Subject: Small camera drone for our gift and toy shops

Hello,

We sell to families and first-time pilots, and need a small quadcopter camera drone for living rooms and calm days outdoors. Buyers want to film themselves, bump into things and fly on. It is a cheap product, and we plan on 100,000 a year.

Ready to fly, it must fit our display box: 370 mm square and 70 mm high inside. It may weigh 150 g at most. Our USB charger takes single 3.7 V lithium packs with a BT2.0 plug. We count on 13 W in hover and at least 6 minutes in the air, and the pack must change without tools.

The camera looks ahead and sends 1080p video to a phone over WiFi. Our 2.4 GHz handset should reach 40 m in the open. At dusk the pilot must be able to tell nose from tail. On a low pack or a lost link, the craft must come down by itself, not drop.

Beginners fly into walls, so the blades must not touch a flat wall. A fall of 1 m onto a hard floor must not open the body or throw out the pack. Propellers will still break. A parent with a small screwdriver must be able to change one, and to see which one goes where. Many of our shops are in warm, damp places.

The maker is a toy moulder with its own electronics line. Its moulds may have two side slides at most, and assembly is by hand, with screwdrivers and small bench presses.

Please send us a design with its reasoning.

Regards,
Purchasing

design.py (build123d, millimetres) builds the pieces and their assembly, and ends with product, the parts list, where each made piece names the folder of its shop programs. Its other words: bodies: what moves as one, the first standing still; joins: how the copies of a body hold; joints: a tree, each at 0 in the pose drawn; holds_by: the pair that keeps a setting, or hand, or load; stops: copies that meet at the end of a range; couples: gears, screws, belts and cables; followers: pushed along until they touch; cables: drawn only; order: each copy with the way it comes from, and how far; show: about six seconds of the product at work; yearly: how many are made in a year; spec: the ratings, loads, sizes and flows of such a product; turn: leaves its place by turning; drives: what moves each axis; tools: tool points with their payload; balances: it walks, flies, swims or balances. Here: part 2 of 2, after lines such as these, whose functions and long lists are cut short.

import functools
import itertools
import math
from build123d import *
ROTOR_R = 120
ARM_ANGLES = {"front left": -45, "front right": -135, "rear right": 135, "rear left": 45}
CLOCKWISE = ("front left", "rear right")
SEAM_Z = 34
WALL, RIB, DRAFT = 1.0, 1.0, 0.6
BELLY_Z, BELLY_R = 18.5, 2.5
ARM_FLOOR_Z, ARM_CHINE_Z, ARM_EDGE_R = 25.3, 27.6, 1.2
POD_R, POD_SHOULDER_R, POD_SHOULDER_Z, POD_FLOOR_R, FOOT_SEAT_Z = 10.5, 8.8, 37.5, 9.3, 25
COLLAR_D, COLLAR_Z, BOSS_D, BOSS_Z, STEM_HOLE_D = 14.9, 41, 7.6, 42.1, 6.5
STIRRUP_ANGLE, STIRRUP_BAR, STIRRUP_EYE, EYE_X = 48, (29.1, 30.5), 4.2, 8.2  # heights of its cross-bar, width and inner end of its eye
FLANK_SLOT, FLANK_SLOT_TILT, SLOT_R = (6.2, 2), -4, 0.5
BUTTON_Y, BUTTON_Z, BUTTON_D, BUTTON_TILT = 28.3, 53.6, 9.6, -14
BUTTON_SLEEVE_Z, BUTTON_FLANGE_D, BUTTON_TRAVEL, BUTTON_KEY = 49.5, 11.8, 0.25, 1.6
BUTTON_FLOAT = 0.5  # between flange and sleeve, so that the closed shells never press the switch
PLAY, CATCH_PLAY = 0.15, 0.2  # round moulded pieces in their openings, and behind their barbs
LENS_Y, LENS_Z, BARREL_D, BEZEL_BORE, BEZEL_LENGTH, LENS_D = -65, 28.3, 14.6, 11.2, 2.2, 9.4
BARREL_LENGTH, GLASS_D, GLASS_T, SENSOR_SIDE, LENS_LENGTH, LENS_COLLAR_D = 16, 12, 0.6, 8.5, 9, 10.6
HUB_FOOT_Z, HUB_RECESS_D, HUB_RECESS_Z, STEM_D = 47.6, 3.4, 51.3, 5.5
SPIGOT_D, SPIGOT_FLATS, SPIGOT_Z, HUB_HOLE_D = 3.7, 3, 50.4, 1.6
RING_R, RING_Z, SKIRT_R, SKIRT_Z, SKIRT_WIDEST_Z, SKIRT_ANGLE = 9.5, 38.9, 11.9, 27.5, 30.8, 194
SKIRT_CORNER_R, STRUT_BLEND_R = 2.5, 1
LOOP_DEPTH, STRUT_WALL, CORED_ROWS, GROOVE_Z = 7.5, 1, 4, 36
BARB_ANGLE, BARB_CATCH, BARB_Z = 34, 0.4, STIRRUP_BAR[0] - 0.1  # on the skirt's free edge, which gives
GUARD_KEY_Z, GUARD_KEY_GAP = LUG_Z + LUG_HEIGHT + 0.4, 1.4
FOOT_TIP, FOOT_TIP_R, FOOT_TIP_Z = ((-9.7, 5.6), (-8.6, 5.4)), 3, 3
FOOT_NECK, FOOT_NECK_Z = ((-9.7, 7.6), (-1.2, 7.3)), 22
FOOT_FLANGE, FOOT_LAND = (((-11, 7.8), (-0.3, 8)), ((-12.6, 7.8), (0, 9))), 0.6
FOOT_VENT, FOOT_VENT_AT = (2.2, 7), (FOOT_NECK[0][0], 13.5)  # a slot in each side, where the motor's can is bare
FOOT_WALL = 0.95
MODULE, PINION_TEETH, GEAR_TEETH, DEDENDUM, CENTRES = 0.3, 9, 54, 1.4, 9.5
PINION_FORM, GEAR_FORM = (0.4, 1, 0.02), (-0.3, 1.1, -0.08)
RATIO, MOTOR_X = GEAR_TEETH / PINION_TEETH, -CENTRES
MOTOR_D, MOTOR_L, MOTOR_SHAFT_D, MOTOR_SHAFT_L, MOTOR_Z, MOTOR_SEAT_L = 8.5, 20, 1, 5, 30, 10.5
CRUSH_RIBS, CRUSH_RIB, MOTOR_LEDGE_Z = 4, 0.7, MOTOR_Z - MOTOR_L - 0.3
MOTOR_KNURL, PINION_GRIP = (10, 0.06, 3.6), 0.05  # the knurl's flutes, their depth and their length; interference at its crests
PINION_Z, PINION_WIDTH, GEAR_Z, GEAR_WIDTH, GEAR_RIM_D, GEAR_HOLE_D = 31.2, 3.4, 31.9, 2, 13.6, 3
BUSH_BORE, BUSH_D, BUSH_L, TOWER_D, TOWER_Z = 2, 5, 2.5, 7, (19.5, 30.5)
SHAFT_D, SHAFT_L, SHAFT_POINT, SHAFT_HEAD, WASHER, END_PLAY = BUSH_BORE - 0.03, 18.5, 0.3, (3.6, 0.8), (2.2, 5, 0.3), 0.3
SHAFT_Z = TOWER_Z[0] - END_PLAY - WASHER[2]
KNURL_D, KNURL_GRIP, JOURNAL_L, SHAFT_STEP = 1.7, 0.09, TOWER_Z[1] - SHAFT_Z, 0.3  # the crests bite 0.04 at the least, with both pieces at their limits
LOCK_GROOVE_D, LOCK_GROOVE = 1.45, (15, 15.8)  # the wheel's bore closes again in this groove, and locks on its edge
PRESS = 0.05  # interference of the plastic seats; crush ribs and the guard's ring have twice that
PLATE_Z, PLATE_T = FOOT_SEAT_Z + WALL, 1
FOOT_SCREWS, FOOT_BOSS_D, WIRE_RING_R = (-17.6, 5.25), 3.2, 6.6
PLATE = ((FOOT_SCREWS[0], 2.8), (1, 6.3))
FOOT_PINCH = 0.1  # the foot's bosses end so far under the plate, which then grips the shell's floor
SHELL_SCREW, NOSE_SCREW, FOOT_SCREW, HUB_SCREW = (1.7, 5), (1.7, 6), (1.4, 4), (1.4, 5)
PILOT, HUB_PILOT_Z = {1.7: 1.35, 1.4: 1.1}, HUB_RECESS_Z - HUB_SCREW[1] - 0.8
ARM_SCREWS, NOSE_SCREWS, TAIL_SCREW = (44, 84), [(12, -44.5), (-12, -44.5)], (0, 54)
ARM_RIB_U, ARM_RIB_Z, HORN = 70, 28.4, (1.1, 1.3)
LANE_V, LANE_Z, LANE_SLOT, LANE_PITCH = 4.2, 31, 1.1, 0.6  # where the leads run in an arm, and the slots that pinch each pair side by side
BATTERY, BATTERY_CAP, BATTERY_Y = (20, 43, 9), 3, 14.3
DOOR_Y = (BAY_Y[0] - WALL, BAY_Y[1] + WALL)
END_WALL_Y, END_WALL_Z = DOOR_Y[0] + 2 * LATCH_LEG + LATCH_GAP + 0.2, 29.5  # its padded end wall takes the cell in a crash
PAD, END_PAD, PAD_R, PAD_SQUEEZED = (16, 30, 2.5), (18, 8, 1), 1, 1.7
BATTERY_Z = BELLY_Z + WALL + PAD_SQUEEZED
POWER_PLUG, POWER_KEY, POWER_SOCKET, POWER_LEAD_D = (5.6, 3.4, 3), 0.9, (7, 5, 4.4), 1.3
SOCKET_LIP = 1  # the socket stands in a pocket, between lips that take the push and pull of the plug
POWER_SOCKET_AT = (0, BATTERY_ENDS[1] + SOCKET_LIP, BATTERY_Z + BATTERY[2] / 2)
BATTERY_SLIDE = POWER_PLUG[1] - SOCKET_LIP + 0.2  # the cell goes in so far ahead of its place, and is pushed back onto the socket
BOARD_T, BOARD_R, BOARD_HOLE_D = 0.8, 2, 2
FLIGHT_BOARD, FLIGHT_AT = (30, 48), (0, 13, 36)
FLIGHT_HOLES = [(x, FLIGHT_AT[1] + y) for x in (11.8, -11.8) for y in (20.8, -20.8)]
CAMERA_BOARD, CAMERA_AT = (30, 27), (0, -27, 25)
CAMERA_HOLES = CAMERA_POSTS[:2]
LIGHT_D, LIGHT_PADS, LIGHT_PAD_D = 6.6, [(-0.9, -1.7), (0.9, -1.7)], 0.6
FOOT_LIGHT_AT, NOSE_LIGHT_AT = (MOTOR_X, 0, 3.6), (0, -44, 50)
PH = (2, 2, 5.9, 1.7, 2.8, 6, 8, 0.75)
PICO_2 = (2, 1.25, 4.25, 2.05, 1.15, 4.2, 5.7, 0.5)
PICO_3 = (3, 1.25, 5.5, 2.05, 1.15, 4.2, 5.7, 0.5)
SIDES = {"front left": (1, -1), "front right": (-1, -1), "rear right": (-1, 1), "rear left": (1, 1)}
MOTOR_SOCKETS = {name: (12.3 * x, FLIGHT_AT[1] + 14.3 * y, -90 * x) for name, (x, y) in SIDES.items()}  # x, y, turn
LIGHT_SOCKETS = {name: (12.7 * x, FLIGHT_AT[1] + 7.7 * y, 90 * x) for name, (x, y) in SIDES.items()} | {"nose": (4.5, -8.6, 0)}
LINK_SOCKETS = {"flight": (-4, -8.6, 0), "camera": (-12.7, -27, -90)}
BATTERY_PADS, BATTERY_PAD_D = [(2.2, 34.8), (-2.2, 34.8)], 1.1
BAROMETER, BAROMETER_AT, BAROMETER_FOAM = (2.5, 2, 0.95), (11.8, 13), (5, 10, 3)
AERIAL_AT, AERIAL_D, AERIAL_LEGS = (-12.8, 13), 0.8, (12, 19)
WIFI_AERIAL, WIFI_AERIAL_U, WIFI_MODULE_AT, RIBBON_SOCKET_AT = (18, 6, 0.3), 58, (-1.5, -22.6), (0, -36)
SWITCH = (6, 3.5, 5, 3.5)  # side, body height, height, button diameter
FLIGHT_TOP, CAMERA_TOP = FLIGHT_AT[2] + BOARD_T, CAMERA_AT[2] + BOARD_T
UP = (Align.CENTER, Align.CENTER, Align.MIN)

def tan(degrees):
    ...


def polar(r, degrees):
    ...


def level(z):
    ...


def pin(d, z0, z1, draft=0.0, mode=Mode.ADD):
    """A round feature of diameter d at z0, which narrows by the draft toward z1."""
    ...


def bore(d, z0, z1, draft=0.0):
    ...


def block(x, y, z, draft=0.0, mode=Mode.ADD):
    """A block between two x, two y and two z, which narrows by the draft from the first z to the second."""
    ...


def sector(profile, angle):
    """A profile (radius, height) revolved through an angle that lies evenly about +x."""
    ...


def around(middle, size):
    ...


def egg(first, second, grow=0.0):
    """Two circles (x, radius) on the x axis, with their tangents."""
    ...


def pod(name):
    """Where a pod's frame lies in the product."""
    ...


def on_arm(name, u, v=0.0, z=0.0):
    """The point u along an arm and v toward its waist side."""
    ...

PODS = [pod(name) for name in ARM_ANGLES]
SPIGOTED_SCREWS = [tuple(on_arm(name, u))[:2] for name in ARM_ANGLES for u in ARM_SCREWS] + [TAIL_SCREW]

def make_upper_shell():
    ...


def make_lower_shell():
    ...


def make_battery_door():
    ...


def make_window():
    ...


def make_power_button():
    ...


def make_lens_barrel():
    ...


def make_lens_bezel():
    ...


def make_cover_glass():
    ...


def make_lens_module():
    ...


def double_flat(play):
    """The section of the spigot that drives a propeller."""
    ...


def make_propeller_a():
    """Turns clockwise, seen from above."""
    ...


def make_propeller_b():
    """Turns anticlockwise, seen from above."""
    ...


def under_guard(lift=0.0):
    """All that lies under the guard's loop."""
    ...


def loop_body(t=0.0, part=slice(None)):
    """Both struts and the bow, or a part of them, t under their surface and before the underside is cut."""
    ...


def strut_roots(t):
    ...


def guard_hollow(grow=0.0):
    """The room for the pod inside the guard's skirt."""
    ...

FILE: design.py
def make_guard():
    with BuildPart() as grooves:  # the struts' roots are cored out from below, by grooves that run out as the struts rise
        add(strut_roots(STRUT_WALL))
        split(bisect_by=level(GROOVE_Z), keep=Keep.BOTTOM)
        bore(2 * SKIRT_R + 1, 20, RING_Z, -1)
    with BuildPart() as skirt:
        with BuildSketch(Plane.XZ.rotated((0, 0, -SKIRT_ANGLE / 2))):
            with BuildLine():
                dome = RadiusArc((SKIRT_R - 0.1, SEAM_Z), (RING_R - 0.3, RING_Z - 0.3), -6)
                Polyline(dome @ 1, (8, RING_Z - 0.3), (8, SKIRT_Z), (SKIRT_R - 0.15, SKIRT_Z), (SKIRT_R, SKIRT_WIDEST_Z + 0.2), dome @ 0)
            make_face()
        revolve(axis=Axis.Z, revolution_arc=SKIRT_ANGLE)
        fillet(skirt.faces().sort_by(Axis.Z)[0].edges().filter_by(GeomType.LINE), SKIRT_CORNER_R)
    with BuildPart() as keys:  # two ribs stand in the stirrup's eye, and keep the guard from turning
        with BuildSketch(Plane.XZ):
            Polygon((POD_R - 1.1, GUARD_KEY_Z), (POD_R + 0.4, GUARD_KEY_Z), (POD_R + 0.4, SEAM_Z + 1), (RING_R - 0.5, POD_SHOULDER_Z + 0.3),
                    (EYE_X + 0.1, POD_SHOULDER_Z + 0.3), (EYE_X + 0.15, POD_SHOULDER_Z - 1.1), align=None)
        extrude(amount=STIRRUP_EYE, both=True)
        block((0, SKIRT_R), around(0, STIRRUP_EYE), (RING_Z, GUARD_KEY_Z), 1.5, Mode.INTERSECT)
        block((0, SKIRT_R), around(0, GUARD_KEY_GAP), (GUARD_KEY_Z, RING_Z), DRAFT, Mode.SUBTRACT)
    with BuildPart() as guard:
        add(loop_body())
        add(under_guard(), mode=Mode.SUBTRACT)
        add(skirt.part)
        roots = guard.edges().filter_by(GeomType.BSPLINE).filter_by(lambda edge: all(RING_R < math.hypot(end.X, end.Y) < SKIRT_R + 0.1 for end in edge.vertices()))
        fillet(roots.filter_by_position(Axis.Z, SKIRT_WIDEST_Z, RING_Z), STRUT_BLEND_R)
        add(grooves.part, mode=Mode.SUBTRACT)
        with BuildSketch(Plane.XZ.rotated((0, 0, 180))) as ring:
            Polygon((0, POD_SHOULDER_Z), (RING_R + 0.1, POD_SHOULDER_Z), (RING_R, RING_Z), (0, RING_Z), align=None)
            fillet(ring.vertices().group_by(Axis.Y)[-1].sort_by(Axis.X)[-1], 0.6)
        revolve(axis=Axis.Z)
        add(guard_hollow(), mode=Mode.SUBTRACT)
        bore(COLLAR_D - 2 * PRESS, POD_SHOULDER_Z - 1, RING_Z + 1)
        add(keys.part)
        # The barb snaps under the stirrup's cross-bar, so that a lift on the bow goes straight into the lower shell's lug
        tip = POD_R - BARB_CATCH
        add(sector([(POD_R + 0.5, BARB_Z), (tip, BARB_Z), (tip, BARB_Z - 0.3), (POD_R + 0.1, SKIRT_Z), (POD_R + 0.5, SKIRT_Z)], BARB_ANGLE))
    return guard.part


@functools.cache
def foot_body(t):
    """The foot, t under its surface."""
    across = 1.1 * t  # the outboard wall slopes
    tip = [(t + (FOOT_TIP_Z - t) * (1 - c), -across - (FOOT_TIP_R - t) * (1 - s) - 0.3 * c) for c, s in (polar(1, a) for a in (0, 25, 50, 70, 90))]
    with BuildPart() as foot:
        loft([Pos(0, 0, z) * egg(*FOOT_TIP, grow) for z, grow in tip])
        loft([Pos(0, 0, FOOT_TIP_Z) * egg(*FOOT_TIP, -across), Pos(0, 0, FOOT_NECK_Z + t) * egg(*FOOT_NECK, -t)])
        loft([Pos(0, 0, z + t) * egg(*outline, -t) for z, outline in zip((FOOT_NECK_Z, FOOT_SEAT_Z - FOOT_LAND), FOOT_FLANGE)])
        extrude(Pos(0, 0, FOOT_SEAT_Z - FOOT_LAND + t) * egg(*FOOT_FLANGE[1], -t), FOOT_LAND, dir=(0, 0, 1))
    return foot.part


def foot_vents():
    with BuildPart() as vents:
        with BuildSketch(Plane.XZ):
            with Locations(FOOT_VENT_AT):
                RectangleRounded(*FOOT_VENT, SLOT_R)
        extrude(amount=POD_R, both=True)
    return vents.part


def make_foot():
    with BuildPart() as room:
        add(foot_body(FOOT_WALL))
        for x in FOOT_SCREWS:  # screw bosses, tied to the wall
            with Locations((x, 0)):
                bore(FOOT_BOSS_D + 0.2, 12, FOOT_SEAT_Z + WALL, 0.5)
            block(sorted((x, x + math.copysign(5, x))), around(0, 2), (FOOT_NECK_Z, FOOT_SEAT_Z), mode=Mode.SUBTRACT)
        with Locations((MOTOR_X, 0)):  # stepped ribs carry the light board, and keep the motor from sliding out of mesh
            with PolarLocations(0, 3, 60):
                for r, z in ((LIGHT_D / 2 - 0.7, FOOT_LIGHT_AT[2]), (LIGHT_D / 2 + PLAY, MOTOR_LEDGE_Z)):
                    block((r, 12), around(0, RIB + 0.2), (0, z), DRAFT, Mode.SUBTRACT)
    with BuildPart() as foot:
        add(foot_body(0))
        add(room.part, mode=Mode.SUBTRACT)
        with Locations(*[(x, 0) for x in FOOT_SCREWS]):
            pin(FOOT_BOSS_D - 0.07, FOOT_SEAT_Z, PLATE_Z - FOOT_PINCH)
            bore(PILOT[FOOT_SCREW[0]], PLATE_Z + PLATE_T - FOOT_SCREW[1] - 0.5, PLATE_Z)
        add(foot_vents(), mode=Mode.SUBTRACT)
    return foot.part


# Rotor drive, in the pod's frame


def teeth(count, shift, addendum, thicker):
    """An involute wheel's outline, 20 degrees, with a tooth on +x."""
    pitch = MODULE * count / 2
    base, tip, root = pitch * math.cos(math.radians(20)), pitch + MODULE * (addendum + shift), pitch - MODULE * (DEDENDUM - shift)
    involute = lambda r: math.tan(a := math.acos(min(base / r, 1))) - a
    half = lambda r: math.degrees((MODULE * (math.pi / 2 + 2 * shift * tan(20)) + thicker) / (2 * pitch) + involute(pitch) - involute(r))
    start = max(base, root)
    edges = []
    for k in range(count):
        point = lambda r, side, turn=k: polar(r, 360 * turn / count + side * half(r))
        for side in (-1, 1):
            edges.append(Edge.make_three_point_arc(point(start, side), point((start + tip) / 2, side), point(tip, side)))
            if start > root:
                edges.append(Edge.make_line(point(root, side), point(start, side)))
        edges += [Edge.make_line(point(tip, -1), point(tip, 1)), Edge.make_line(point(root, 1), point(root, -1, k + 1))]
    return Face(Wire(edges))


def make_pinion():
    with BuildPart() as pinion:
        extrude(teeth(PINION_TEETH, *PINION_FORM), PINION_WIDTH, dir=(0, 0, 1))
        bore(MOTOR_SHAFT_D - PINION_GRIP, 0, PINION_WIDTH)
        chamfer(pinion.edges().filter_by(GeomType.CIRCLE).group_by(Axis.Z)[0].sort_by(SortBy.LENGTH)[-1], 0.15)
    return pinion.part


def make_main_gear():
    """The wheel, moulded in one with the stem that carries the propeller."""
    web = around(GEAR_Z + GEAR_WIDTH / 2, WALL)
    with BuildPart() as gear:
        extrude(Pos(0, 0, GEAR_Z) * teeth(GEAR_TEETH, *GEAR_FORM), GEAR_WIDTH, dir=(0, 0, 1))
        bore(GEAR_RIM_D, web[0], GEAR_Z, -3)
        bore(GEAR_RIM_D, web[1], GEAR_Z + GEAR_WIDTH, -3)
        with PolarLocations(FOOT_SCREWS[1], 4):  # a driver reaches the foot's outer screw through these
            bore(GEAR_HOLE_D, *web)
        pin(BUSH_D - 0.6, TOWER_Z[1], web[0], -3)
        pin(STEM_D - 0.1, HUB_FOOT_Z, web[1], -DRAFT)
        extrude(Pos(0, 0, HUB_FOOT_Z) * double_flat(0), SPIGOT_Z - HUB_FOOT_Z)  # the flats keep the propeller's torque off its screw
        chamfer(gear.faces().sort_by(Axis.Z)[-1].edges(), 0.3)
        bore(KNURL_D - KNURL_GRIP, TOWER_Z[1], SHAFT_Z + SHAFT_L)
        bore(KNURL_D - KNURL_GRIP, SHAFT_Z + SHAFT_L, HUB_PILOT_Z, 2)
        bore(SHAFT_D + 0.1, TOWER_Z[1], TOWER_Z[1] + 2 * SHAFT_STEP, 22)
        bore(PILOT[HUB_SCREW[0]], HUB_PILOT_Z, SPIGOT_Z)
    return gear.part


def make_rotor_shaft():
    with BuildPart() as shaft:
        pin(SHAFT_HEAD[0], -SHAFT_HEAD[1], 0)
        fillet(shaft.edges().filter_by(GeomType.CIRCLE), 0.2)
        pin(SHAFT_D, 0, JOURNAL_L)
        with Locations((0, 0, JOURNAL_L)):
            Cone(SHAFT_D / 2, KNURL_D / 2, SHAFT_STEP, align=UP)
        pin(KNURL_D, JOURNAL_L, LOCK_GROOVE[0])  # knurled for the wheel
        pin(LOCK_GROOVE_D, *LOCK_GROOVE)
        pin(KNURL_D, LOCK_GROOVE[1], SHAFT_L)
        chamfer(shaft.edges().sort_by(Axis.Z)[-1], SHAFT_POINT)
    return shaft.part


def make_drive_carrier():
    (low, high), middle = TOWER_Z, PLATE_Z + PLATE_T / 2
    with BuildPart() as carrier:
        extrude(Pos(0, 0, PLATE_Z) * egg(*PLATE), PLATE_T, dir=(0, 0, 1))
        for z in (low, high):
            pin(TOWER_D, middle, z, DRAFT)
            block((MOTOR_X, 0), around(0, 3.2), (middle, z), DRAFT)
        with Locations((MOTOR_X, 0)):
            for z in (MOTOR_Z - MOTOR_SEAT_L, MOTOR_Z + 0.9):
                pin(MOTOR_D + 2 * WALL, middle, z, DRAFT)
            bore(MOTOR_D + 0.2, MOTOR_Z, MOTOR_Z - MOTOR_SEAT_L, -DRAFT)
            with PolarLocations(0, CRUSH_RIBS, 45):  # straight ribs in the drafted seat grip the motor
                block((MOTOR_D / 2 - PRESS, MOTOR_D / 2 + 0.5), around(0, CRUSH_RIB), (MOTOR_Z - MOTOR_SEAT_L, MOTOR_Z))
            bore(MOTOR_D + 0.5, MOTOR_Z - MOTOR_SEAT_L, MOTOR_Z - MOTOR_SEAT_L + 1, 20)
            bore(4.4, MOTOR_Z, MOTOR_Z + 1)
        bore(BUSH_D - 1.2, low, high, DRAFT)
        for z, way in ((low, 1), (high, -1)):
            bore(BUSH_D - PRESS, z, z + way * BUSH_L)
            bore(BUSH_D + 0.4, z, z + way * 0.3, 45)
        with Locations(*[(x, 0) for x in FOOT_SCREWS]):
            bore(FOOT_SCREW[0] + 0.2, PLATE_Z, PLATE_Z + PLATE_T)
    return carrier.part


# Boards and pads, each about its own middle, with its underside on z = 0


def socket_pins(family, x, y, turn):
    """Where a socket's pins stand."""
    count, pitch = family[:2]
    return [(x + dx, y + dy) for dx, dy in (polar((k - (count - 1) / 2) * pitch, turn) for k in range(count))]


def board(size, at, screws, sockets, wires=()):
    with BuildPart() as plate:
        with BuildSketch():
            RectangleRounded(*size, BOARD_R)
            pins = [(family[-1], spot) for family, place in sockets for spot in socket_pins(family, *place)]
            for d, (x, y) in [(BOARD_HOLE_D, spot) for spot in screws] + pins + list(wires):
                with Locations((x - at[0], y - at[1])):
                    Circle(d / 2, mode=Mode.SUBTRACT)
        extrude(amount=BOARD_T)
    return plate.part


def make_flight_board():
    sockets = [(PH, at) for at in MOTOR_SOCKETS.values()] + [(PICO_2, at) for at in LIGHT_SOCKETS.values()] + [(PICO_3, LINK_SOCKETS["flight"])]
    return board(FLIGHT_BOARD, FLIGHT_AT, FLIGHT_HOLES, sockets, [(BATTERY_PAD_D, at) for at in BATTERY_PADS] + [(AERIAL_D + 0.1, AERIAL_AT)])


def make_camera_board():
    return board(CAMERA_BOARD, CAMERA_AT, CAMERA_HOLES, [(PICO_3, LINK_SOCKETS["camera"])])


def make_light_board():
    with BuildPart() as plate:
        pin(LIGHT_D, 0, BOARD_T)
        with Locations(*LIGHT_PADS):
            Hole(LIGHT_PAD_D / 2)
    return plate.part


def foam_pad(width, length, thickness):
    with BuildPart() as pad:
        with BuildSketch():
            RectangleRounded(width, length, PAD_R)
        extrude(amount=thickness)
    return pad.part


def make_battery_pad():
    return foam_pad(*PAD)


def make_end_pad():
    return foam_pad(*END_PAD)


def make_barometer_foam():
    return foam_pad(*BAROMETER_FOAM)


# Bought parts


def make_screw(d, length):
    """Pan-head tapping screw with a cross recess."""
    with BuildPart() as screw:
        with BuildSketch(Plane.XZ):
            Polygon((0, -length), (0.09 * d, -length), (d / 2, 0.8 * d - length), (d / 2, 0), (0.95 * d, 0), (0.95 * d, 0.48 * d), (0.66 * d, 0.83 * d), (0, 0.83 * d), align=None)
        revolve(axis=Axis.Z)
        with PolarLocations(0, 2, angular_range=180):
            block(around(0, d), around(0, 0.2 * d), (0.35 * d, d), mode=Mode.SUBTRACT)
    return screw.part


def make_motor_can():
    with BuildPart() as can:
        pin(MOTOR_D, -MOTOR_L, 0)
        fillet(can.edges().sort_by(Axis.Z)[-1], 0.4)
        pin(3, 0, 0.5)
        bore(MOTOR_D - 1, -MOTOR_L, -MOTOR_L + 0.4)
        bore(MOTOR_SHAFT_D + 0.06, 2 - MOTOR_L, 0.5)
    return can.part


def make_motor_shaft():
    """Its end has a straight knurl, which the pinion's nylon flows into."""
    flutes, depth, length = MOTOR_KNURL
    with BuildPart() as shaft:
        pin(MOTOR_SHAFT_D, 2.1 - MOTOR_L, MOTOR_SHAFT_L)
        chamfer(shaft.edges().sort_by(Axis.Z)[-1], 0.1)
        with BuildSketch(level(MOTOR_SHAFT_L - length)):
            with PolarLocations(MOTOR_SHAFT_D / 2, flutes):
                RegularPolygon(depth, 4)
        extrude(amount=length, mode=Mode.SUBTRACT)
    return shaft.part


def make_bush():
    with BuildPart() as bush:
        pin(BUSH_D, 0, BUSH_L)
        Hole(BUSH_BORE / 2)
        chamfer(bush.edges().filter_by(GeomType.CIRCLE), 0.15)
    return bush.part


def make_thrust_washer():
    with BuildPart() as washer:
        pin(WASHER[1], 0, WASHER[2])
        Hole(WASHER[0] / 2)
    return washer.part


def make_battery():
    """The pouch cell."""
    with BuildPart() as cell:
        block(around(0, BATTERY[0]), (-BATTERY[1] / 2, BATTERY[1] / 2 - BATTERY_CAP), (0, BATTERY[2]))
        fillet(cell.edges().filter_by(Axis.Y), 2)
        chamfer(cell.faces().sort_by(Axis.Y)[0].edges(), 0.6)
    return cell.part


def power_plug(grow):
    """The BT2.0 plug; two bevels key it against the wrong polarity."""
    with BuildPart() as plug:
        block(around(0, POWER_PLUG[0] + grow), (0, POWER_PLUG[1]), around(0, POWER_PLUG[2]))
        chamfer(plug.edges().filter_by(Axis.Y).group_by(Axis.Z)[-1], POWER_KEY)
    return plug.part


def make_battery_cap():
    """Covers the cell's tabs and protection board, and carries its BT2.0 plug."""
    with BuildPart() as cap:
        block(around(0, BATTERY[0]), (BATTERY[1] / 2 - BATTERY_CAP, BATTERY[1] / 2), (0, BATTERY[2]))
        fillet(cap.edges().filter_by(Axis.Y), 2)
        chamfer(cap.faces().sort_by(Axis.Y)[-1].edges(), 0.6)
        add(Pos(0, BATTERY[1] / 2, BATTERY[2] / 2) * power_plug(0))
    return cap.part


def make_power_socket():
    """Takes the battery's BT2.0 plug."""
    with BuildPart() as socket:
        block(around(0, POWER_SOCKET[0]), (0, POWER_SOCKET[1]), around(0, POWER_SOCKET[2]))
        chamfer(socket.edges().filter_by(Axis.Y), 0.5)
        add(Pos(0, -SOCKET_LIP) * power_plug(-PRESS), mode=Mode.SUBTRACT)
    return socket.part


def plug_body(family, mode):
    """The part of a plug that enters its socket, with the rib that keys it."""
    length, back, front, high = family[2:6]
    block(around(0, length - 1 + PRESS * (mode == Mode.ADD)), (0.5 - front, back - 0.5), (1, high), mode=mode)
    block(around(0, 1), (back - 0.5, back), (2, high), mode=mode)


def make_socket(family):
    """Upright header: JST PH or Molex PicoBlade."""
    length, back, front, high = family[2:6]
    with BuildPart() as socket:
        block(around(0, length), (-front, back), (0, high))
        plug_body(family, Mode.SUBTRACT)
        with Locations(*socket_pins(family, 0, 0, 0)):
            pin(family[-1] - 0.15, -2.5, 0)
    return socket.part


def make_plug(family):
    length, back, front, high, mated = family[2:7]
    with BuildPart() as plug:
        plug_body(family, Mode.ADD)
        block(around(0, length), (0.4 - front, back - 0.4), (high, mated))
    return plug.part


def make_switch_body():
    side, high, _, button = SWITCH
    with BuildPart() as body:
        Box(side, side, high, align=UP)
        bore(button + 0.2, high - 0.8 - BUTTON_TRAVEL, high)
        with GridLocations(side + 1.5, 4.5, 2, 2):
            Box(1.5, 0.7, 0.3, align=UP)
    return body.part


def make_switch_button():
    with BuildPart() as button:
        pin(SWITCH[3], SWITCH[1] - 0.8, SWITCH[2])
        chamfer(button.edges().sort_by(Axis.Z)[-1], 0.15)
    return button.part


def make_barometer():
    with BuildPart() as sensor:
        Box(*BAROMETER, align=UP)
    return sensor.part


def make_radio_aerial():
    """A quarter wave of wire for 2.4 GHz."""
    with BuildPart() as aerial:
        with BuildLine():
            FilletPolyline((0, 0, -2), (0, 0, AERIAL_LEGS[0]), (AERIAL_LEGS[1], 0, AERIAL_LEGS[0]), radius=3)
        with BuildSketch(level(-2)):
            Circle(AERIAL_D / 2)
        sweep()
    return aerial.part


def make_wifi_aerial():
    with BuildPart() as aerial:
        Box(*WIFI_AERIAL, align=UP)
    return aerial.part


# Places


def socket_at(place, z=FLIGHT_TOP):
    return Location((place[0], place[1], z), (0, 0, place[2]))


def foot_light(name):
    """The light faces down, with its pads toward the leads' way up."""
    return pod(name) * Pos(FOOT_LIGHT_AT) * Rot(0, 0, -33 if name in CLOCKWISE else 213) * Pos(0, 0, BOARD_T) * Rot(0, 180, 0)


CAMERA = Location((0, LENS_Y, LENS_Z), (90, 0, 0))
NOSE_LIGHT = Location(NOSE_LIGHT_AT, (0, 0, 90))
MOTOR = Pos(MOTOR_X, 0, MOTOR_Z)
END_PAD_PLACE = Location((0, END_WALL_Y, BELLY_Z + WALL), (DRAFT - 90, 0, 0)) * Pos(0, -PAD_SQUEEZED - END_PAD[1] / 2)
LINKS = [socket_at(LINK_SOCKETS["flight"]), socket_at(LINK_SOCKETS["camera"], CAMERA_TOP)]


# Wiring

RISER_X, RISERS, LOOP_SPAN = 16.4, (129, 117), 5.8
POWER_LOOP = [(2.2, 36, 33.2), (2.2, 39, 32.1), (2.2, 46, 33.7), (2, 50, 29.7), (1.6, 46, 25.7)]  # from the board round to the back of the socket
NOSE_LOOP = [(9, -22, 45.5), (6, -33, 41), (-3, -32, 39), (-4, -22, 38.5), (3, -19.5, 39.5), (3, -29, 44.5)]  # lets the upper shell be laid aside


def cable(d, finish, start, points, end):
    """A lead through points, which leaves along start and arrives along end."""
    points = [Vector(p) for p in points]
    ways = [Vector(start), *((b - a).normalized() + (c - b).normalized() for a, b, c in zip(points, points[1:], points[2:])), Vector(end)]
    return {"d": d, "finish": finish, "through": [["airframe", [round(v, 2) for v in p], [round(v, 3) for v in w.normalized()]] for p, w in zip(points, ways)]}


def plug_top(family, place, k, z=FLIGHT_TOP):
    return Vector(*socket_pins(family, *place)[k], z + family[6])


def arm_lead(name, k, motor):
    """Lead k of a motor or a foot's light: up beside the motor, along the arm, and over into its plug."""
    side, (sx, sy) = (1 if motor else -1), SIDES[name]
    by_motor = lambda r, angle, z: on_arm(name, ROTOR_R + MOTOR_X + polar(r, angle)[0], side * polar(r, angle)[1], z)
    angle, high = RISERS[k], LANE_Z + k
    if motor:
        points = [by_motor(-1.7, angle + 50 * k - 25, MOTOR_Z - MOTOR_L + 0.4), by_motor(1.5, angle, MOTOR_Z - MOTOR_L - 3)]
    else:
        points = [(foot_light(name) * Pos(LIGHT_PADS[k])).position]
    points += [by_motor(r, angle, z) for r, z in ((4.65, 9.8), (4.9, 13.5), (5.6, 18), (5.9, PLATE_Z + 0.5 + k))]
    points += [on_arm(name, u, side * (LANE_V + (k - 0.5) * LANE_PITCH), LANE_Z) for u in (101.5, ARM_SCREWS[1], ARM_RIB_U, ARM_SCREWS[0])]
    top = plug_top(PH, MOTOR_SOCKETS[name], k) if motor else plug_top(PICO_2, LIGHT_SOCKETS[name], k)
    riser = Vector(sx * RISER_X, top.Y + (LOOP_SPAN if sy > 0 and not motor else -LOOP_SPAN), top.Z)
    entry = (riser.X + sx * 1.2, riser.Y, high + 6) if sy > 0 else (riser.X, riser.Y - (6 if motor else 9), high + 6)
    return points + [on_arm(name, 33, side * LANE_V * 0.7, high + 1.5), entry, riser, (riser + top) / 2 + Vector(0, 0, 3), top]


def wiring():
    up, down = (0, 0, 1), (0, 0, -1)
    cables = []
    for name in ARM_ANGLES:
        for k in (0, 1):
            colour = (("white", "black") if name in CLOCKWISE else ("red", "blue"))[k]  # a motor turns against its propeller
            cables.append(cable(0.7, f"{colour} plastic", down, arm_lead(name, k, motor=True), down))
            cables.append(cable(0.6, ("red plastic", "green plastic")[k], up, arm_lead(name, k, motor=False), down))
    for k, (x, y) in enumerate(BATTERY_PADS):
        rear = Vector(POWER_SOCKET_AT) + Vector(0.6 * x, POWER_SOCKET[1], 0)
        way = [(x, y, FLIGHT_AT[2]), *[(math.copysign(p[0], x), *p[1:]) for p in POWER_LOOP], rear]
        cables.append(cable(POWER_LEAD_D, ("red silicone", "black silicone")[k], down, way, (0, -1, 0)))
        top, pad = plug_top(PICO_2, LIGHT_SOCKETS["nose"], k), (NOSE_LIGHT * Pos(LIGHT_PADS[k])).position
        way = [top, top + Vector(0, -4, 4), *[Vector(p) + Vector(k, 0, 0.7 * k) for p in NOSE_LOOP], (pad.X + k, pad.Y + 5, pad.Z - 5), pad]
        cables.append(cable(0.6, ("red plastic", "black plastic")[k], up, way, up))
    for k, colour in enumerate(("red", "black", "yellow")):
        start, end = plug_top(PICO_3, LINK_SOCKETS["flight"], k), plug_top(PICO_3, LINK_SOCKETS["camera"], k, CAMERA_TOP)
        cables.append(cable(0.6, f"{colour} plastic", up, [start, start + Vector(-2, -4, 4), end + Vector(0, 2, 8), end], down))
    ribbon = [(0, LENS_Y + 2 + LENS_LENGTH, LENS_Z), (0, LENS_Y + BARREL_LENGTH + 2, LENS_Z + 4), (RIBBON_SOCKET_AT[0], RIBBON_SOCKET_AT[1] - 3, CAMERA_TOP + 1)]
    cables.append(cable(0.3, "orange plastic", (0, 1, 0), ribbon, (0, 1, 0)))
    coax = [(WIFI_MODULE_AT[0] - 4.5, WIFI_MODULE_AT[1] + 4.5, CAMERA_TOP + 2.4), (-17, -21, LANE_Z - 1), on_arm("front right", ARM_SCREWS[0], -LANE_V - 3.5, ARM_RIB_Z + 1),
            on_arm("front right", WIFI_AERIAL_U - 2, -2, ARM_FLOOR_Z + WALL + WIFI_AERIAL[2] + 0.4)]
    cables.append(cable(0.8, "grey plastic", (-1, 0, 0.2), coax, on_arm("front right", 1)))
    return cables


if __name__ == "__main__":
    guard, foot, carrier, gear, pinion, shaft = make_guard(), make_foot(), make_drive_carrier(), make_main_gear(), make_pinion(), make_rotor_shaft()
    propeller_a, propeller_b, light = make_propeller_a(), make_propeller_b(), make_light_board()
    can, motor_shaft, bush, washer = make_motor_can(), make_motor_shaft(), make_bush(), make_thrust_washer()
    shell_screw, nose_screw, foot_screw, hub_screw = [make_screw(*size) for size in (SHELL_SCREW, NOSE_SCREW, FOOT_SCREW, HUB_SCREW)]
    motor_socket, light_socket, link_socket = map(make_socket, (PH, PICO_2, PICO_3))
    motor_plug, light_plug, link_plug = map(make_plug, (PH, PICO_2, PICO_3))
    assembly = Compound(children=[
        Location() * make_lower_shell(),  # Lower shell-1
        Location() * make_upper_shell(),  # Upper shell-1
        Location() * make_battery_door(),  # Battery door-1
        Location() * make_window(),  # Window-1
        Pos(0, BUTTON_Y) * make_power_button(),  # Power button-1
        CAMERA * make_lens_barrel(),  # Lens barrel-1
        CAMERA * make_lens_bezel(),  # Lens bezel-1
        CAMERA * make_cover_glass(),  # Cover glass-1
        CAMERA * make_lens_module(),  # Lens module-1
        *[place * guard for place in PODS],  # Guard
        *[place * foot for place in PODS],  # Foot
        *[place * carrier for place in PODS],  # Drive carrier
        *[place * MOTOR * can for place in PODS],  # Motor can
        *[place * MOTOR * motor_shaft for place in PODS],  # Motor shaft
        *[place * Location((MOTOR_X, 0, PINION_Z), (0, 0, 180)) * pinion for place in PODS],  # Pinion
        *[place * gear for place in PODS],  # Main gear
        *[place * Pos(0, 0, SHAFT_Z) * shaft for place in PODS],  # Rotor shaft
        *[place * Pos(0, 0, SHAFT_Z) * washer for place in PODS],  # Thrust washer
        *[place * Pos(0, 0, z) * bush for place in PODS for z in (TOWER_Z[0], TOWER_Z[1] - BUSH_L)],  # Bush
        *[pod(name) * propeller_a for name in CLOCKWISE],  # Propeller A
        *[pod(name) * propeller_b for name in ARM_ANGLES if name not in CLOCKWISE],  # Propeller B
        *[place * Pos(0, 0, HUB_RECESS_Z) * hub_screw for place in PODS],  # Propeller screw
        *[place * Pos(x, 0, PLATE_Z + PLATE_T) * foot_screw for place in PODS for x in FOOT_SCREWS],  # Foot screw
        *[Location((*at, SEAM_Z - WALL), (180, 0, 0)) * shell_screw for at in SPIGOTED_SCREWS],  # Shell screw
        *[Location((*at, SEAM_Z - 2 * WALL), (180, 0, 0)) * nose_screw for at in NOSE_SCREWS],  # Nose screw

        *[Pos(*at, z) * shell_screw for holes, z in ((FLIGHT_HOLES, FLIGHT_TOP), (CAMERA_HOLES, CAMERA_TOP)) for at in holes],  # Board screw
        Pos(FLIGHT_AT) * make_flight_board(),  # Flight board-1
        Pos(CAMERA_AT) * make_camera_board(),  # Camera board-1
        *[foot_light(name) * light for name in ("front left", "front right")],  # Red light board
        *[foot_light(name) * light for name in ("rear right", "rear left")],  # Green light board
        NOSE_LIGHT * light,  # Nose light board-1
        *[socket_at(at) * motor_socket for at in MOTOR_SOCKETS.values()],  # Motor socket
        *[socket_at(at) * motor_plug for at in MOTOR_SOCKETS.values()],  # Motor plug
        *[socket_at(at) * light_socket for at in LIGHT_SOCKETS.values()],  # Light socket
        *[socket_at(at) * light_plug for at in LIGHT_SOCKETS.values()],  # Light plug
        *[place * link_socket for place in LINKS],  # Camera socket
        *[place * link_plug for place in LINKS],  # Camera plug
        Pos(0, BUTTON_Y, FLIGHT_TOP) * make_switch_body(),  # Switch body-1
        Pos(0, BUTTON_Y, FLIGHT_TOP) * make_switch_button(),  # Switch button-1
        Pos(*BAROMETER_AT, FLIGHT_TOP) * make_barometer(),  # Barometer-1
        Pos(*BAROMETER_AT, FLIGHT_TOP) * make_barometer_foam(),  # Barometer foam-1
        Pos(*AERIAL_AT, FLIGHT_TOP) * make_radio_aerial(),  # Radio aerial-1
        pod("front right") * Pos(WIFI_AERIAL_U - ROTOR_R, 0, ARM_FLOOR_Z + WALL) * make_wifi_aerial(),  # WiFi aerial-1
        Pos(0, BATTERY_Y, BATTERY_Z) * make_battery(),  # Battery-1
        Pos(0, BATTERY_Y, BATTERY_Z) * make_battery_cap(),  # Battery cap-1
        Pos(POWER_SOCKET_AT) * make_power_socket(),  # Power socket-1
        Pos(0, BATTERY_Y, BELLY_Z + WALL) * make_battery_pad(),  # Battery pad-1
        END_PAD_PLACE * make_end_pad(),  # End pad-1
    ])


def copies(piece, numbers):
    return [f"{piece}-{n}" for n in numbers]


def put(names, way=None, travel=0):
    return {"put": [names] if isinstance(names, str) else names} | ({"from": list(way), "travel": travel} if way else {})


def moulded(folder, material, finish):
    return {"folder": folder, "material": material, "finish": finish}


def bought(name, material, finish, grams):
    return {"bought": name, "material": material, "finish": finish, "grams": grams}


ABOVE, BELOW, AHEAD, BEHIND = (0, 0, 1), (0, 0, -1), (0, -1, 0), (0, 1, 0)
ROTORS = list(enumerate(ARM_ANGLES, 1))
PROPELLERS = {"front left": "Propeller A-1", "rear right": "Propeller A-2", "front right": "Propeller B-1", "rear left": "Propeller B-2"}
FOOT_LIGHTS = copies("Red light board", (1, 2)) + copies("Green light board", (1, 2))
FOUR, FIVE = range(1, 5), range(1, 6)
MOTOR_NAME = "coreless motor 8.5 x 20, knurled shaft 1, 3.7 V, 46000 rpm free, 36000 rpm at 2 A"  # two are timed for each direction
BATTERY_NAME = "lithium polymer cell 902040, 3.7 V, 600 mAh, 25 C, 15 A, with protection board, thermistor and BT2.0 plug"
SWITCH_NAME = "tactile switch 6 x 6 x 5, surface mount, 3.5 N"
BLACK, DARK_GREY = "#151515 plastic", "#3a3a3c plastic"
RATED_TORQUE, PEAK_TORQUE, FULL_RPM = 0.004, 0.007, 6000  # at the propeller, N m at 1.2 A and at the limit of 2 A; it asks 0.0034 in hover and 0.0066 at full speed


def spin(degrees):
    return {f"{name} rotor": -degrees if name in CLOCKWISE else degrees for name in ARM_ANGLES}


def drive_groups(n):
    return [
        {"group": f"motor {n}", "steps": [put([f"Motor can-{n}", f"Motor shaft-{n}"]), put(f"Pinion-{n}", ABOVE, 6)]},
        {"group": f"spindle {n}", "steps": [put(f"Rotor shaft-{n}"), put(f"Thrust washer-{n}", ABOVE, 22)]},
        {"group": f"drive {n}", "steps": [put(f"Drive carrier-{n}"), put(f"Bush-{2 * n - 1}", BELOW, 6), put(f"Bush-{2 * n}", ABOVE, 6),
                                          put(f"@motor {n}", BELOW, 20), put(f"@spindle {n}", BELOW, 24), put(f"Main gear-{n}", ABOVE, 12)]},
        {"group": f"foot {n}", "steps": [put(f"Foot-{n}"), put(FOOT_LIGHTS[n - 1], ABOVE, 25)]},
    ]


product = {
    "name": "Camera quadcopter with four geared rotors",
    "yearly": 100000,
    "balances": True,
    "pieces": {
        "Lower shell": moulded("lower_shell", "ABS", BLACK),
        "Upper shell": moulded("upper_shell", "ABS", BLACK),
        "Battery door": moulded("battery_door", "ABS", BLACK),
        "Window": moulded("window", "PC", "#1fa5ad plastic"),  # translucent
        "Power button": moulded("power_button", "ABS", DARK_GREY),
        "Lens barrel": moulded("lens_barrel", "ABS", BLACK),
        "Lens bezel": moulded("lens_bezel", "ABS", "chrome"),
        "Guard": moulded("guard", "PP", "#202021 plastic"),
        "Foot": moulded("foot", "ABS", "#6c6c6e plastic"),  # a smoked clear grade, which the light shines through
        "Drive carrier": moulded("drive_carrier", "PA6-GF30", "white plastic"),  # glass-filled, so that damp and the motor's heat open neither mesh nor seats
        "Pinion": moulded("pinion", "PA6", "white plastic"),
        "Main gear": moulded("main_gear", "acetal (POM)", BLACK),
        "Propeller A": moulded("propeller_a", "PP", DARK_GREY),
        "Propeller B": moulded("propeller_b", "PP", DARK_GREY),
        "Rotor shaft": {"folder": "rotor_shaft", "material": "stainless steel 420", "finish": "steel"},
        "Flight board": {"folder": "flight_board", "material": "FR4", "finish": "green"},
        "Camera board": {"folder": "camera_board", "material": "FR4", "finish": "red"},
        "Red light board": {"folder": "red_light_board", "material": "FR4", "finish": "white"},
        "Green light board": {"folder": "green_light_board", "material": "FR4", "finish": "white"},
        "Nose light board": {"folder": "nose_light_board", "material": "FR4", "finish": "white"},
        "Battery pad": {"folder": "battery_pad", "material": "foam", "finish": "black foam"},
        "End pad": {"folder": "end_pad", "material": "foam", "finish": "black foam"},
        "Barometer foam": {"folder": "barometer_foam", "material": "foam", "finish": "black foam"},
        "Motor can": bought(MOTOR_NAME, "steel, nickel plated", "nickel", 4.8),
        "Motor shaft": bought(MOTOR_NAME, "stainless steel", "steel", 0.18),
        "Bush": bought("sintered bronze bush 2 x 5 x 2.5", "sintered bronze, oil-soaked", "bronze", 0.27),
        "Thrust washer": bought("plastic washer M2, 2.2 x 5 x 0.3, nylon", "pa66", "white nylon", 0.006),
        "Shell screw": {"bought": "TAPPING 1.7x5"},
        "Nose screw": {"bought": "TAPPING 1.7x6"},
        "Board screw": {"bought": "TAPPING 1.7x5"},
        "Foot screw": {"bought": "TAPPING 1.4x4"},
        "Propeller screw": {"bought": "TAPPING 1.4x5", "finish": "blackened steel"},
        "Cover glass": bought("cover glass 12 x 0.6", "glass", "clear", 0.17),
        "Lens module": bought("camera lens module OV3660, 1080p, 2.8 V 0.2 W, with 24-way ribbon", "plastic and glass", "#3d4a66 plastic", 0.8),
        "Motor socket": bought("JST PH header B2B-PH-K, 2 pins, 2 A", "pa66", "white plastic", 0.12),
        "Motor plug": bought("JST PH plug PHR-2, 2 A", "pa66", "white plastic", 0.1),
        "Light socket": bought("Molex PicoBlade header 53047-0210, 2 pins, 1 A", "pa66", "white plastic", 0.05),
        "Light plug": bought("Molex PicoBlade plug 51021-0200, 1 A", "pa66", "white plastic", 0.03),
        "Camera socket": bought("Molex PicoBlade header 53047-0310, 3 pins, 1 A", "pa66", "white plastic", 0.07),
        "Camera plug": bought("Molex PicoBlade plug 51021-0300, 1 A", "pa66", "white plastic", 0.04),
        "Switch body": bought(SWITCH_NAME, "pa6", "black plastic", 0.25),
        "Switch button": bought(SWITCH_NAME, "pom", "grey plastic", 0.034),
        "Barometer": bought("pressure sensor BMP280, LGA 2.5 x 2, 3 V", "plastic and metal", "nickel", 0.01),
        "Radio aerial": bought("wire aerial 2.4 GHz, 31 mm", "copper", "tin", 0.1),
        "WiFi aerial": bought("self-adhesive foil aerial 2.4 GHz 18 x 6, with U.FL lead", "polyimide", "black plastic", 0.2),
        "Battery": bought(BATTERY_NAME, "foil pouch, lithium polymer", "silver foil", 15),
        "Battery cap": bought(BATTERY_NAME, "abs", "black plastic", 0.8),
        "Power socket": bought("BT2.0 battery socket, 9 A, on 22 AWG leads", "pa66", "white plastic", 0.3),
    },
    "bodies": {
        "airframe": ["Lower shell-1"],
        # A thrust washer floats between the shaft's head and the bush
        **{f"{name} propeller": [PROPELLERS[name], f"Main gear-{n}", f"Rotor shaft-{n}", f"Thrust washer-{n}", f"Propeller screw-{n}"] for n, name in ROTORS},
        **{f"{name} armature": [f"Motor shaft-{n}", f"Pinion-{n}"] for n, name in ROTORS},
        "button": ["Power button-1"],
        "plunger": ["Switch button-1"],
    },
    "joins": [
        *[[f"{a}-{n}", f"{b}-{n}", "press"] for n in FOUR for a, b in (("Motor can", "Drive carrier"), ("Pinion", "Motor shaft"), ("Main gear", "Rotor shaft"))],
        *[[f"Bush-{n}", f"Drive carrier-{(n + 1) // 2}", "press"] for n in range(1, 9)],
        ["Upper shell-1", "Lower shell-1", "snap"],  # the four stirrups
        *[[f"Guard-{n}", "Upper shell-1", join] for n in FOUR for join in ("press", "snap")],
        *[[FOOT_LIGHTS[n - 1], f"Foot-{n}", "glue"] for n in FOUR],
        # Plugs are held by their contact springs and friction locks, and pull out by hand
        *[[f"{kind} plug-{n}", f"{kind} socket-{n}", "press"] for kind, numbers in (("Motor", FOUR), ("Light", FIVE), ("Camera", (1, 2))) for n in numbers],
        ["Power socket-1", "Battery cap-1", "press"],
        ["Power socket-1", "Lower shell-1", "glue"],
        *[[name, "Flight board-1", "solder"] for name in [*copies("Motor socket", FOUR), *copies("Light socket", FIVE), "Camera socket-1", "Switch body-1", "Barometer-1", "Radio aerial-1"]],
        ["Camera socket-2", "Camera board-1", "solder"],
        ["Barometer foam-1", "Flight board-1", "glue"],  # plain open-celled foam with no adhesive film: a dot of glue under each end, 3 mm from the sensor's lid
        ["Window-1", "Upper shell-1", "glue"],
        ["Nose light board-1", "Window-1", "glue"],
        ["Lens module-1", "Lens barrel-1", "glue"],
        ["Lens bezel-1", "Lens barrel-1", "glue"],
        ["Lens barrel-1", "Lower shell-1", "glue"],  # its ears are tacked on their wells, so that it stays when the chassis is turned over
        ["WiFi aerial-1", "Lower shell-1", "glue"],
        ["Battery pad-1", "Battery door-1", "glue"],
        ["End pad-1", "Battery door-1", "glue"],
        ["Battery door-1", "Lower shell-1", "snap"],
    ],
    "joints": [
        *[{"name": f"{name} rotor", "type": "hinge", "on": "airframe", "moves": f"{name} propeller", "at": on_arm(name, ROTOR_R, 0, sum(TOWER_Z) / 2), "axis": ABOVE} for name in ARM_ANGLES],
        *[{"name": f"{name} motor", "type": "hinge", "on": "airframe", "moves": f"{name} armature", "at": (pod(name) * MOTOR).position, "axis": ABOVE} for name in ARM_ANGLES],
        {"name": "power", "type": "slide", "on": "airframe", "moves": "button", "at": [0, BUTTON_Y, BUTTON_SLEEVE_Z], "axis": BELOW, "range": [-BUTTON_FLOAT, BUTTON_TRAVEL], "holds_by": "hand"},
        {"name": "switch", "type": "slide", "on": "airframe", "moves": "plunger", "at": [0, BUTTON_Y, FLIGHT_TOP + SWITCH[1]], "axis": BELOW, "range": [0, BUTTON_TRAVEL],
         "holds_by": ["Switch button-1", "Switch body-1"]},
    ],
    "stops": [{"joint": "power", "at": -BUTTON_FLOAT, "between": ["Power button-1", "Upper shell-1"]},
              {"joint": "power", "at": BUTTON_TRAVEL, "between": ["Power button-1", "Switch button-1"]},
              {"joint": "switch", "at": BUTTON_TRAVEL, "between": ["Switch button-1", "Switch body-1"]}],
    "followers": [{"joint": "switch", "between": ["Switch button-1", "Power button-1"], "toward": -1}],
    "couples": [{"follows": f"{name} motor", "drive": f"{name} rotor", "ratio": -RATIO, "between": [f"Pinion-{n}", f"Main gear-{n}"]} for n, name in ROTORS],
    "drives": [{"joint": f"{name} rotor", "by": [f"Motor can-{n}", f"Motor shaft-{n}"], "rated": RATED_TORQUE, "peak": PEAK_TORQUE, "speed": FULL_RPM * 6, "brake": False} for n, name in ROTORS],
    "tools": [{"on": "Lens module-1", "at": [0, LENS_Y, LENS_Z], "payload_kg": 0}],
    # Supply rails
    #   VBAT 3.7 V: the cell, 15 A with its own short-circuit protection, by the BT2.0 socket and two 22 AWG leads to the flight board; 3.5 A in hover, 8.7 A at peak
    #   +3V0: regulator on the flight board, 200 mA; controller, inertial sensor, barometer and radio, all on that board
    #   VCAM 2.7 to 4.2 V, 0.65 A at most: switched by Q6, by the three-wire link to the camera board
    #   +3V3, 0.46 A: buck-boost converter on the camera board, which holds it while the cell sags; regulators behind it give 2.8 and 1.5 V
    # Loads and inputs
    #   Four motors, 1 A each in hover: low-side 5.7 A MOSFETs Q1 to Q4 with flyback diodes, PH sockets J1 to J4, a thin-walled 28 AWG pair along each arm
    #   Blocked, a motor would take 7 A. The controller reads each 20 milliohm shunt (R13 to R16) at every pulse and cuts the duty back to 2 A;
    #   a motor that stays at that limit under half duty for 0.2 s has stalled, and all four stop. Fuses F1 to F4, 3 A, back this if a MOSFET shorts
    #   Five lights, 10 mA each: Q5, PicoBlade sockets J5 to J9, a 32 AWG pair each
    #   Lens module: ribbon to the camera board. WiFi aerial: coaxial lead from the camera's module into the front right arm
    #   Power button: SW1 on the controller's wake-up pin. Held for 2 s it switches on or off; any press, or the stop command, turns all gates off at once, and pull-downs keep them off
    #   Low cell: at 3.4 V, corrected for the measured current, the lights flash and the phone is told over the two-way link; at 3.2 V the craft lands under power
    #   Lost link: it holds its height for 2 s, sinks at 0.5 m/s on the barometer, and stops its motors on the ground
    #   There are no brakes or encoders
    "cables": wiring(),
    "order": [
        *[group for n in FOUR for group in drive_groups(n)],
        {"group": "camera", "steps": [put("Lens barrel-1"), put("Lens module-1", BEHIND, 22), put("Cover glass-1", AHEAD, 4), put("Lens bezel-1", AHEAD, 4)]},
        {"group": "camera board", "steps": [put("Camera board-1"), put("Camera socket-2", ABOVE, 5)]},
        {"group": "flight board", "steps": [put("Flight board-1"), put(["Switch body-1", "Switch button-1"], ABOVE, 5),
                                            put([*copies("Motor socket", FOUR), *copies("Light socket", FIVE), "Camera socket-1"], ABOVE, 5),
                                            put(["Barometer-1", "Radio aerial-1"], ABOVE, 5), put("Barometer foam-1", ABOVE, 8)]},
        # The upper shell lies on its back in a nest until the shells are screwed together, so that the button stays in its sleeve
        put("Upper shell-1"), put("Window-1", BELOW, 30), put("Nose light board-1", BELOW, 20), put("Power button-1", BELOW, 24),
        # The chassis is built upright beside it, and carries nothing loose; the nose light is plugged in last, on its long lead
        {"group": "chassis", "steps": [
            put("Lower shell-1"),
            *[step for n in FOUR for step in (put(f"@foot {n}", BELOW, 6), put(f"@drive {n}", ABOVE, 28), put(copies("Foot screw", (2 * n - 1, 2 * n)), ABOVE, 14))],
            {"put": ["@camera"], "path": [[0, 8, 0], [0, 0, 25]]},
            put("WiFi aerial-1", ABOVE, 12),
            put("@camera board", ABOVE, 20), put(copies("Board screw", (5, 6)), ABOVE, 16),
            put("Power socket-1", ABOVE, 14), put("@flight board", ABOVE, 10), put(copies("Board screw", FOUR), ABOVE, 12),
            put([*copies("Motor plug", FOUR), *copies("Light plug", FOUR), *copies("Camera plug", (1, 2))], ABOVE, 8), put("Light plug-5", ABOVE, 8)]},
        put("@chassis", BELOW, 28), put(copies("Shell screw", range(1, len(SPIGOTED_SCREWS) + 1)) + copies("Nose screw", (1, 2)), BELOW, 22),
        put(copies("Guard", FOUR), ABOVE, 25), put(list(PROPELLERS.values()), ABOVE, 6), put(copies("Propeller screw", FOUR), ABOVE, 8),
        {"put": ["Battery-1", "Battery cap-1"], "path": [[0, -BATTERY_SLIDE, 0], [0, 0, -14]]},
        {"group": "door", "steps": [put("Battery door-1"), put("Battery pad-1", ABOVE, 10), put("End pad-1", BEHIND, 6)]},
        {"put": ["@door"], "turn": {"at": [0, DOOR_Y[1], BELLY_Z + WALL], "axis": [1, 0, 0], "angle": 14}, "path": [[0, -2.5, -0.6], [0, 0, -6]]},
    ],
    "show": [
        {"move": {"power": BUTTON_TRAVEL}, "seconds": 0.3},
        {"move": {"power": 0}, "light": True, "seconds": 0.3},
        {"move": spin(360), "seconds": 1.2, "steady": True},
        {"move": spin(1440), "seconds": 1.6, "steady": True},
        {"move": spin(4320), "seconds": 2.6, "steady": True},
    ],
    "spec": {"grams": 115, "volts": 3.7, "watts": 13, "run_hours": 0.1},
}
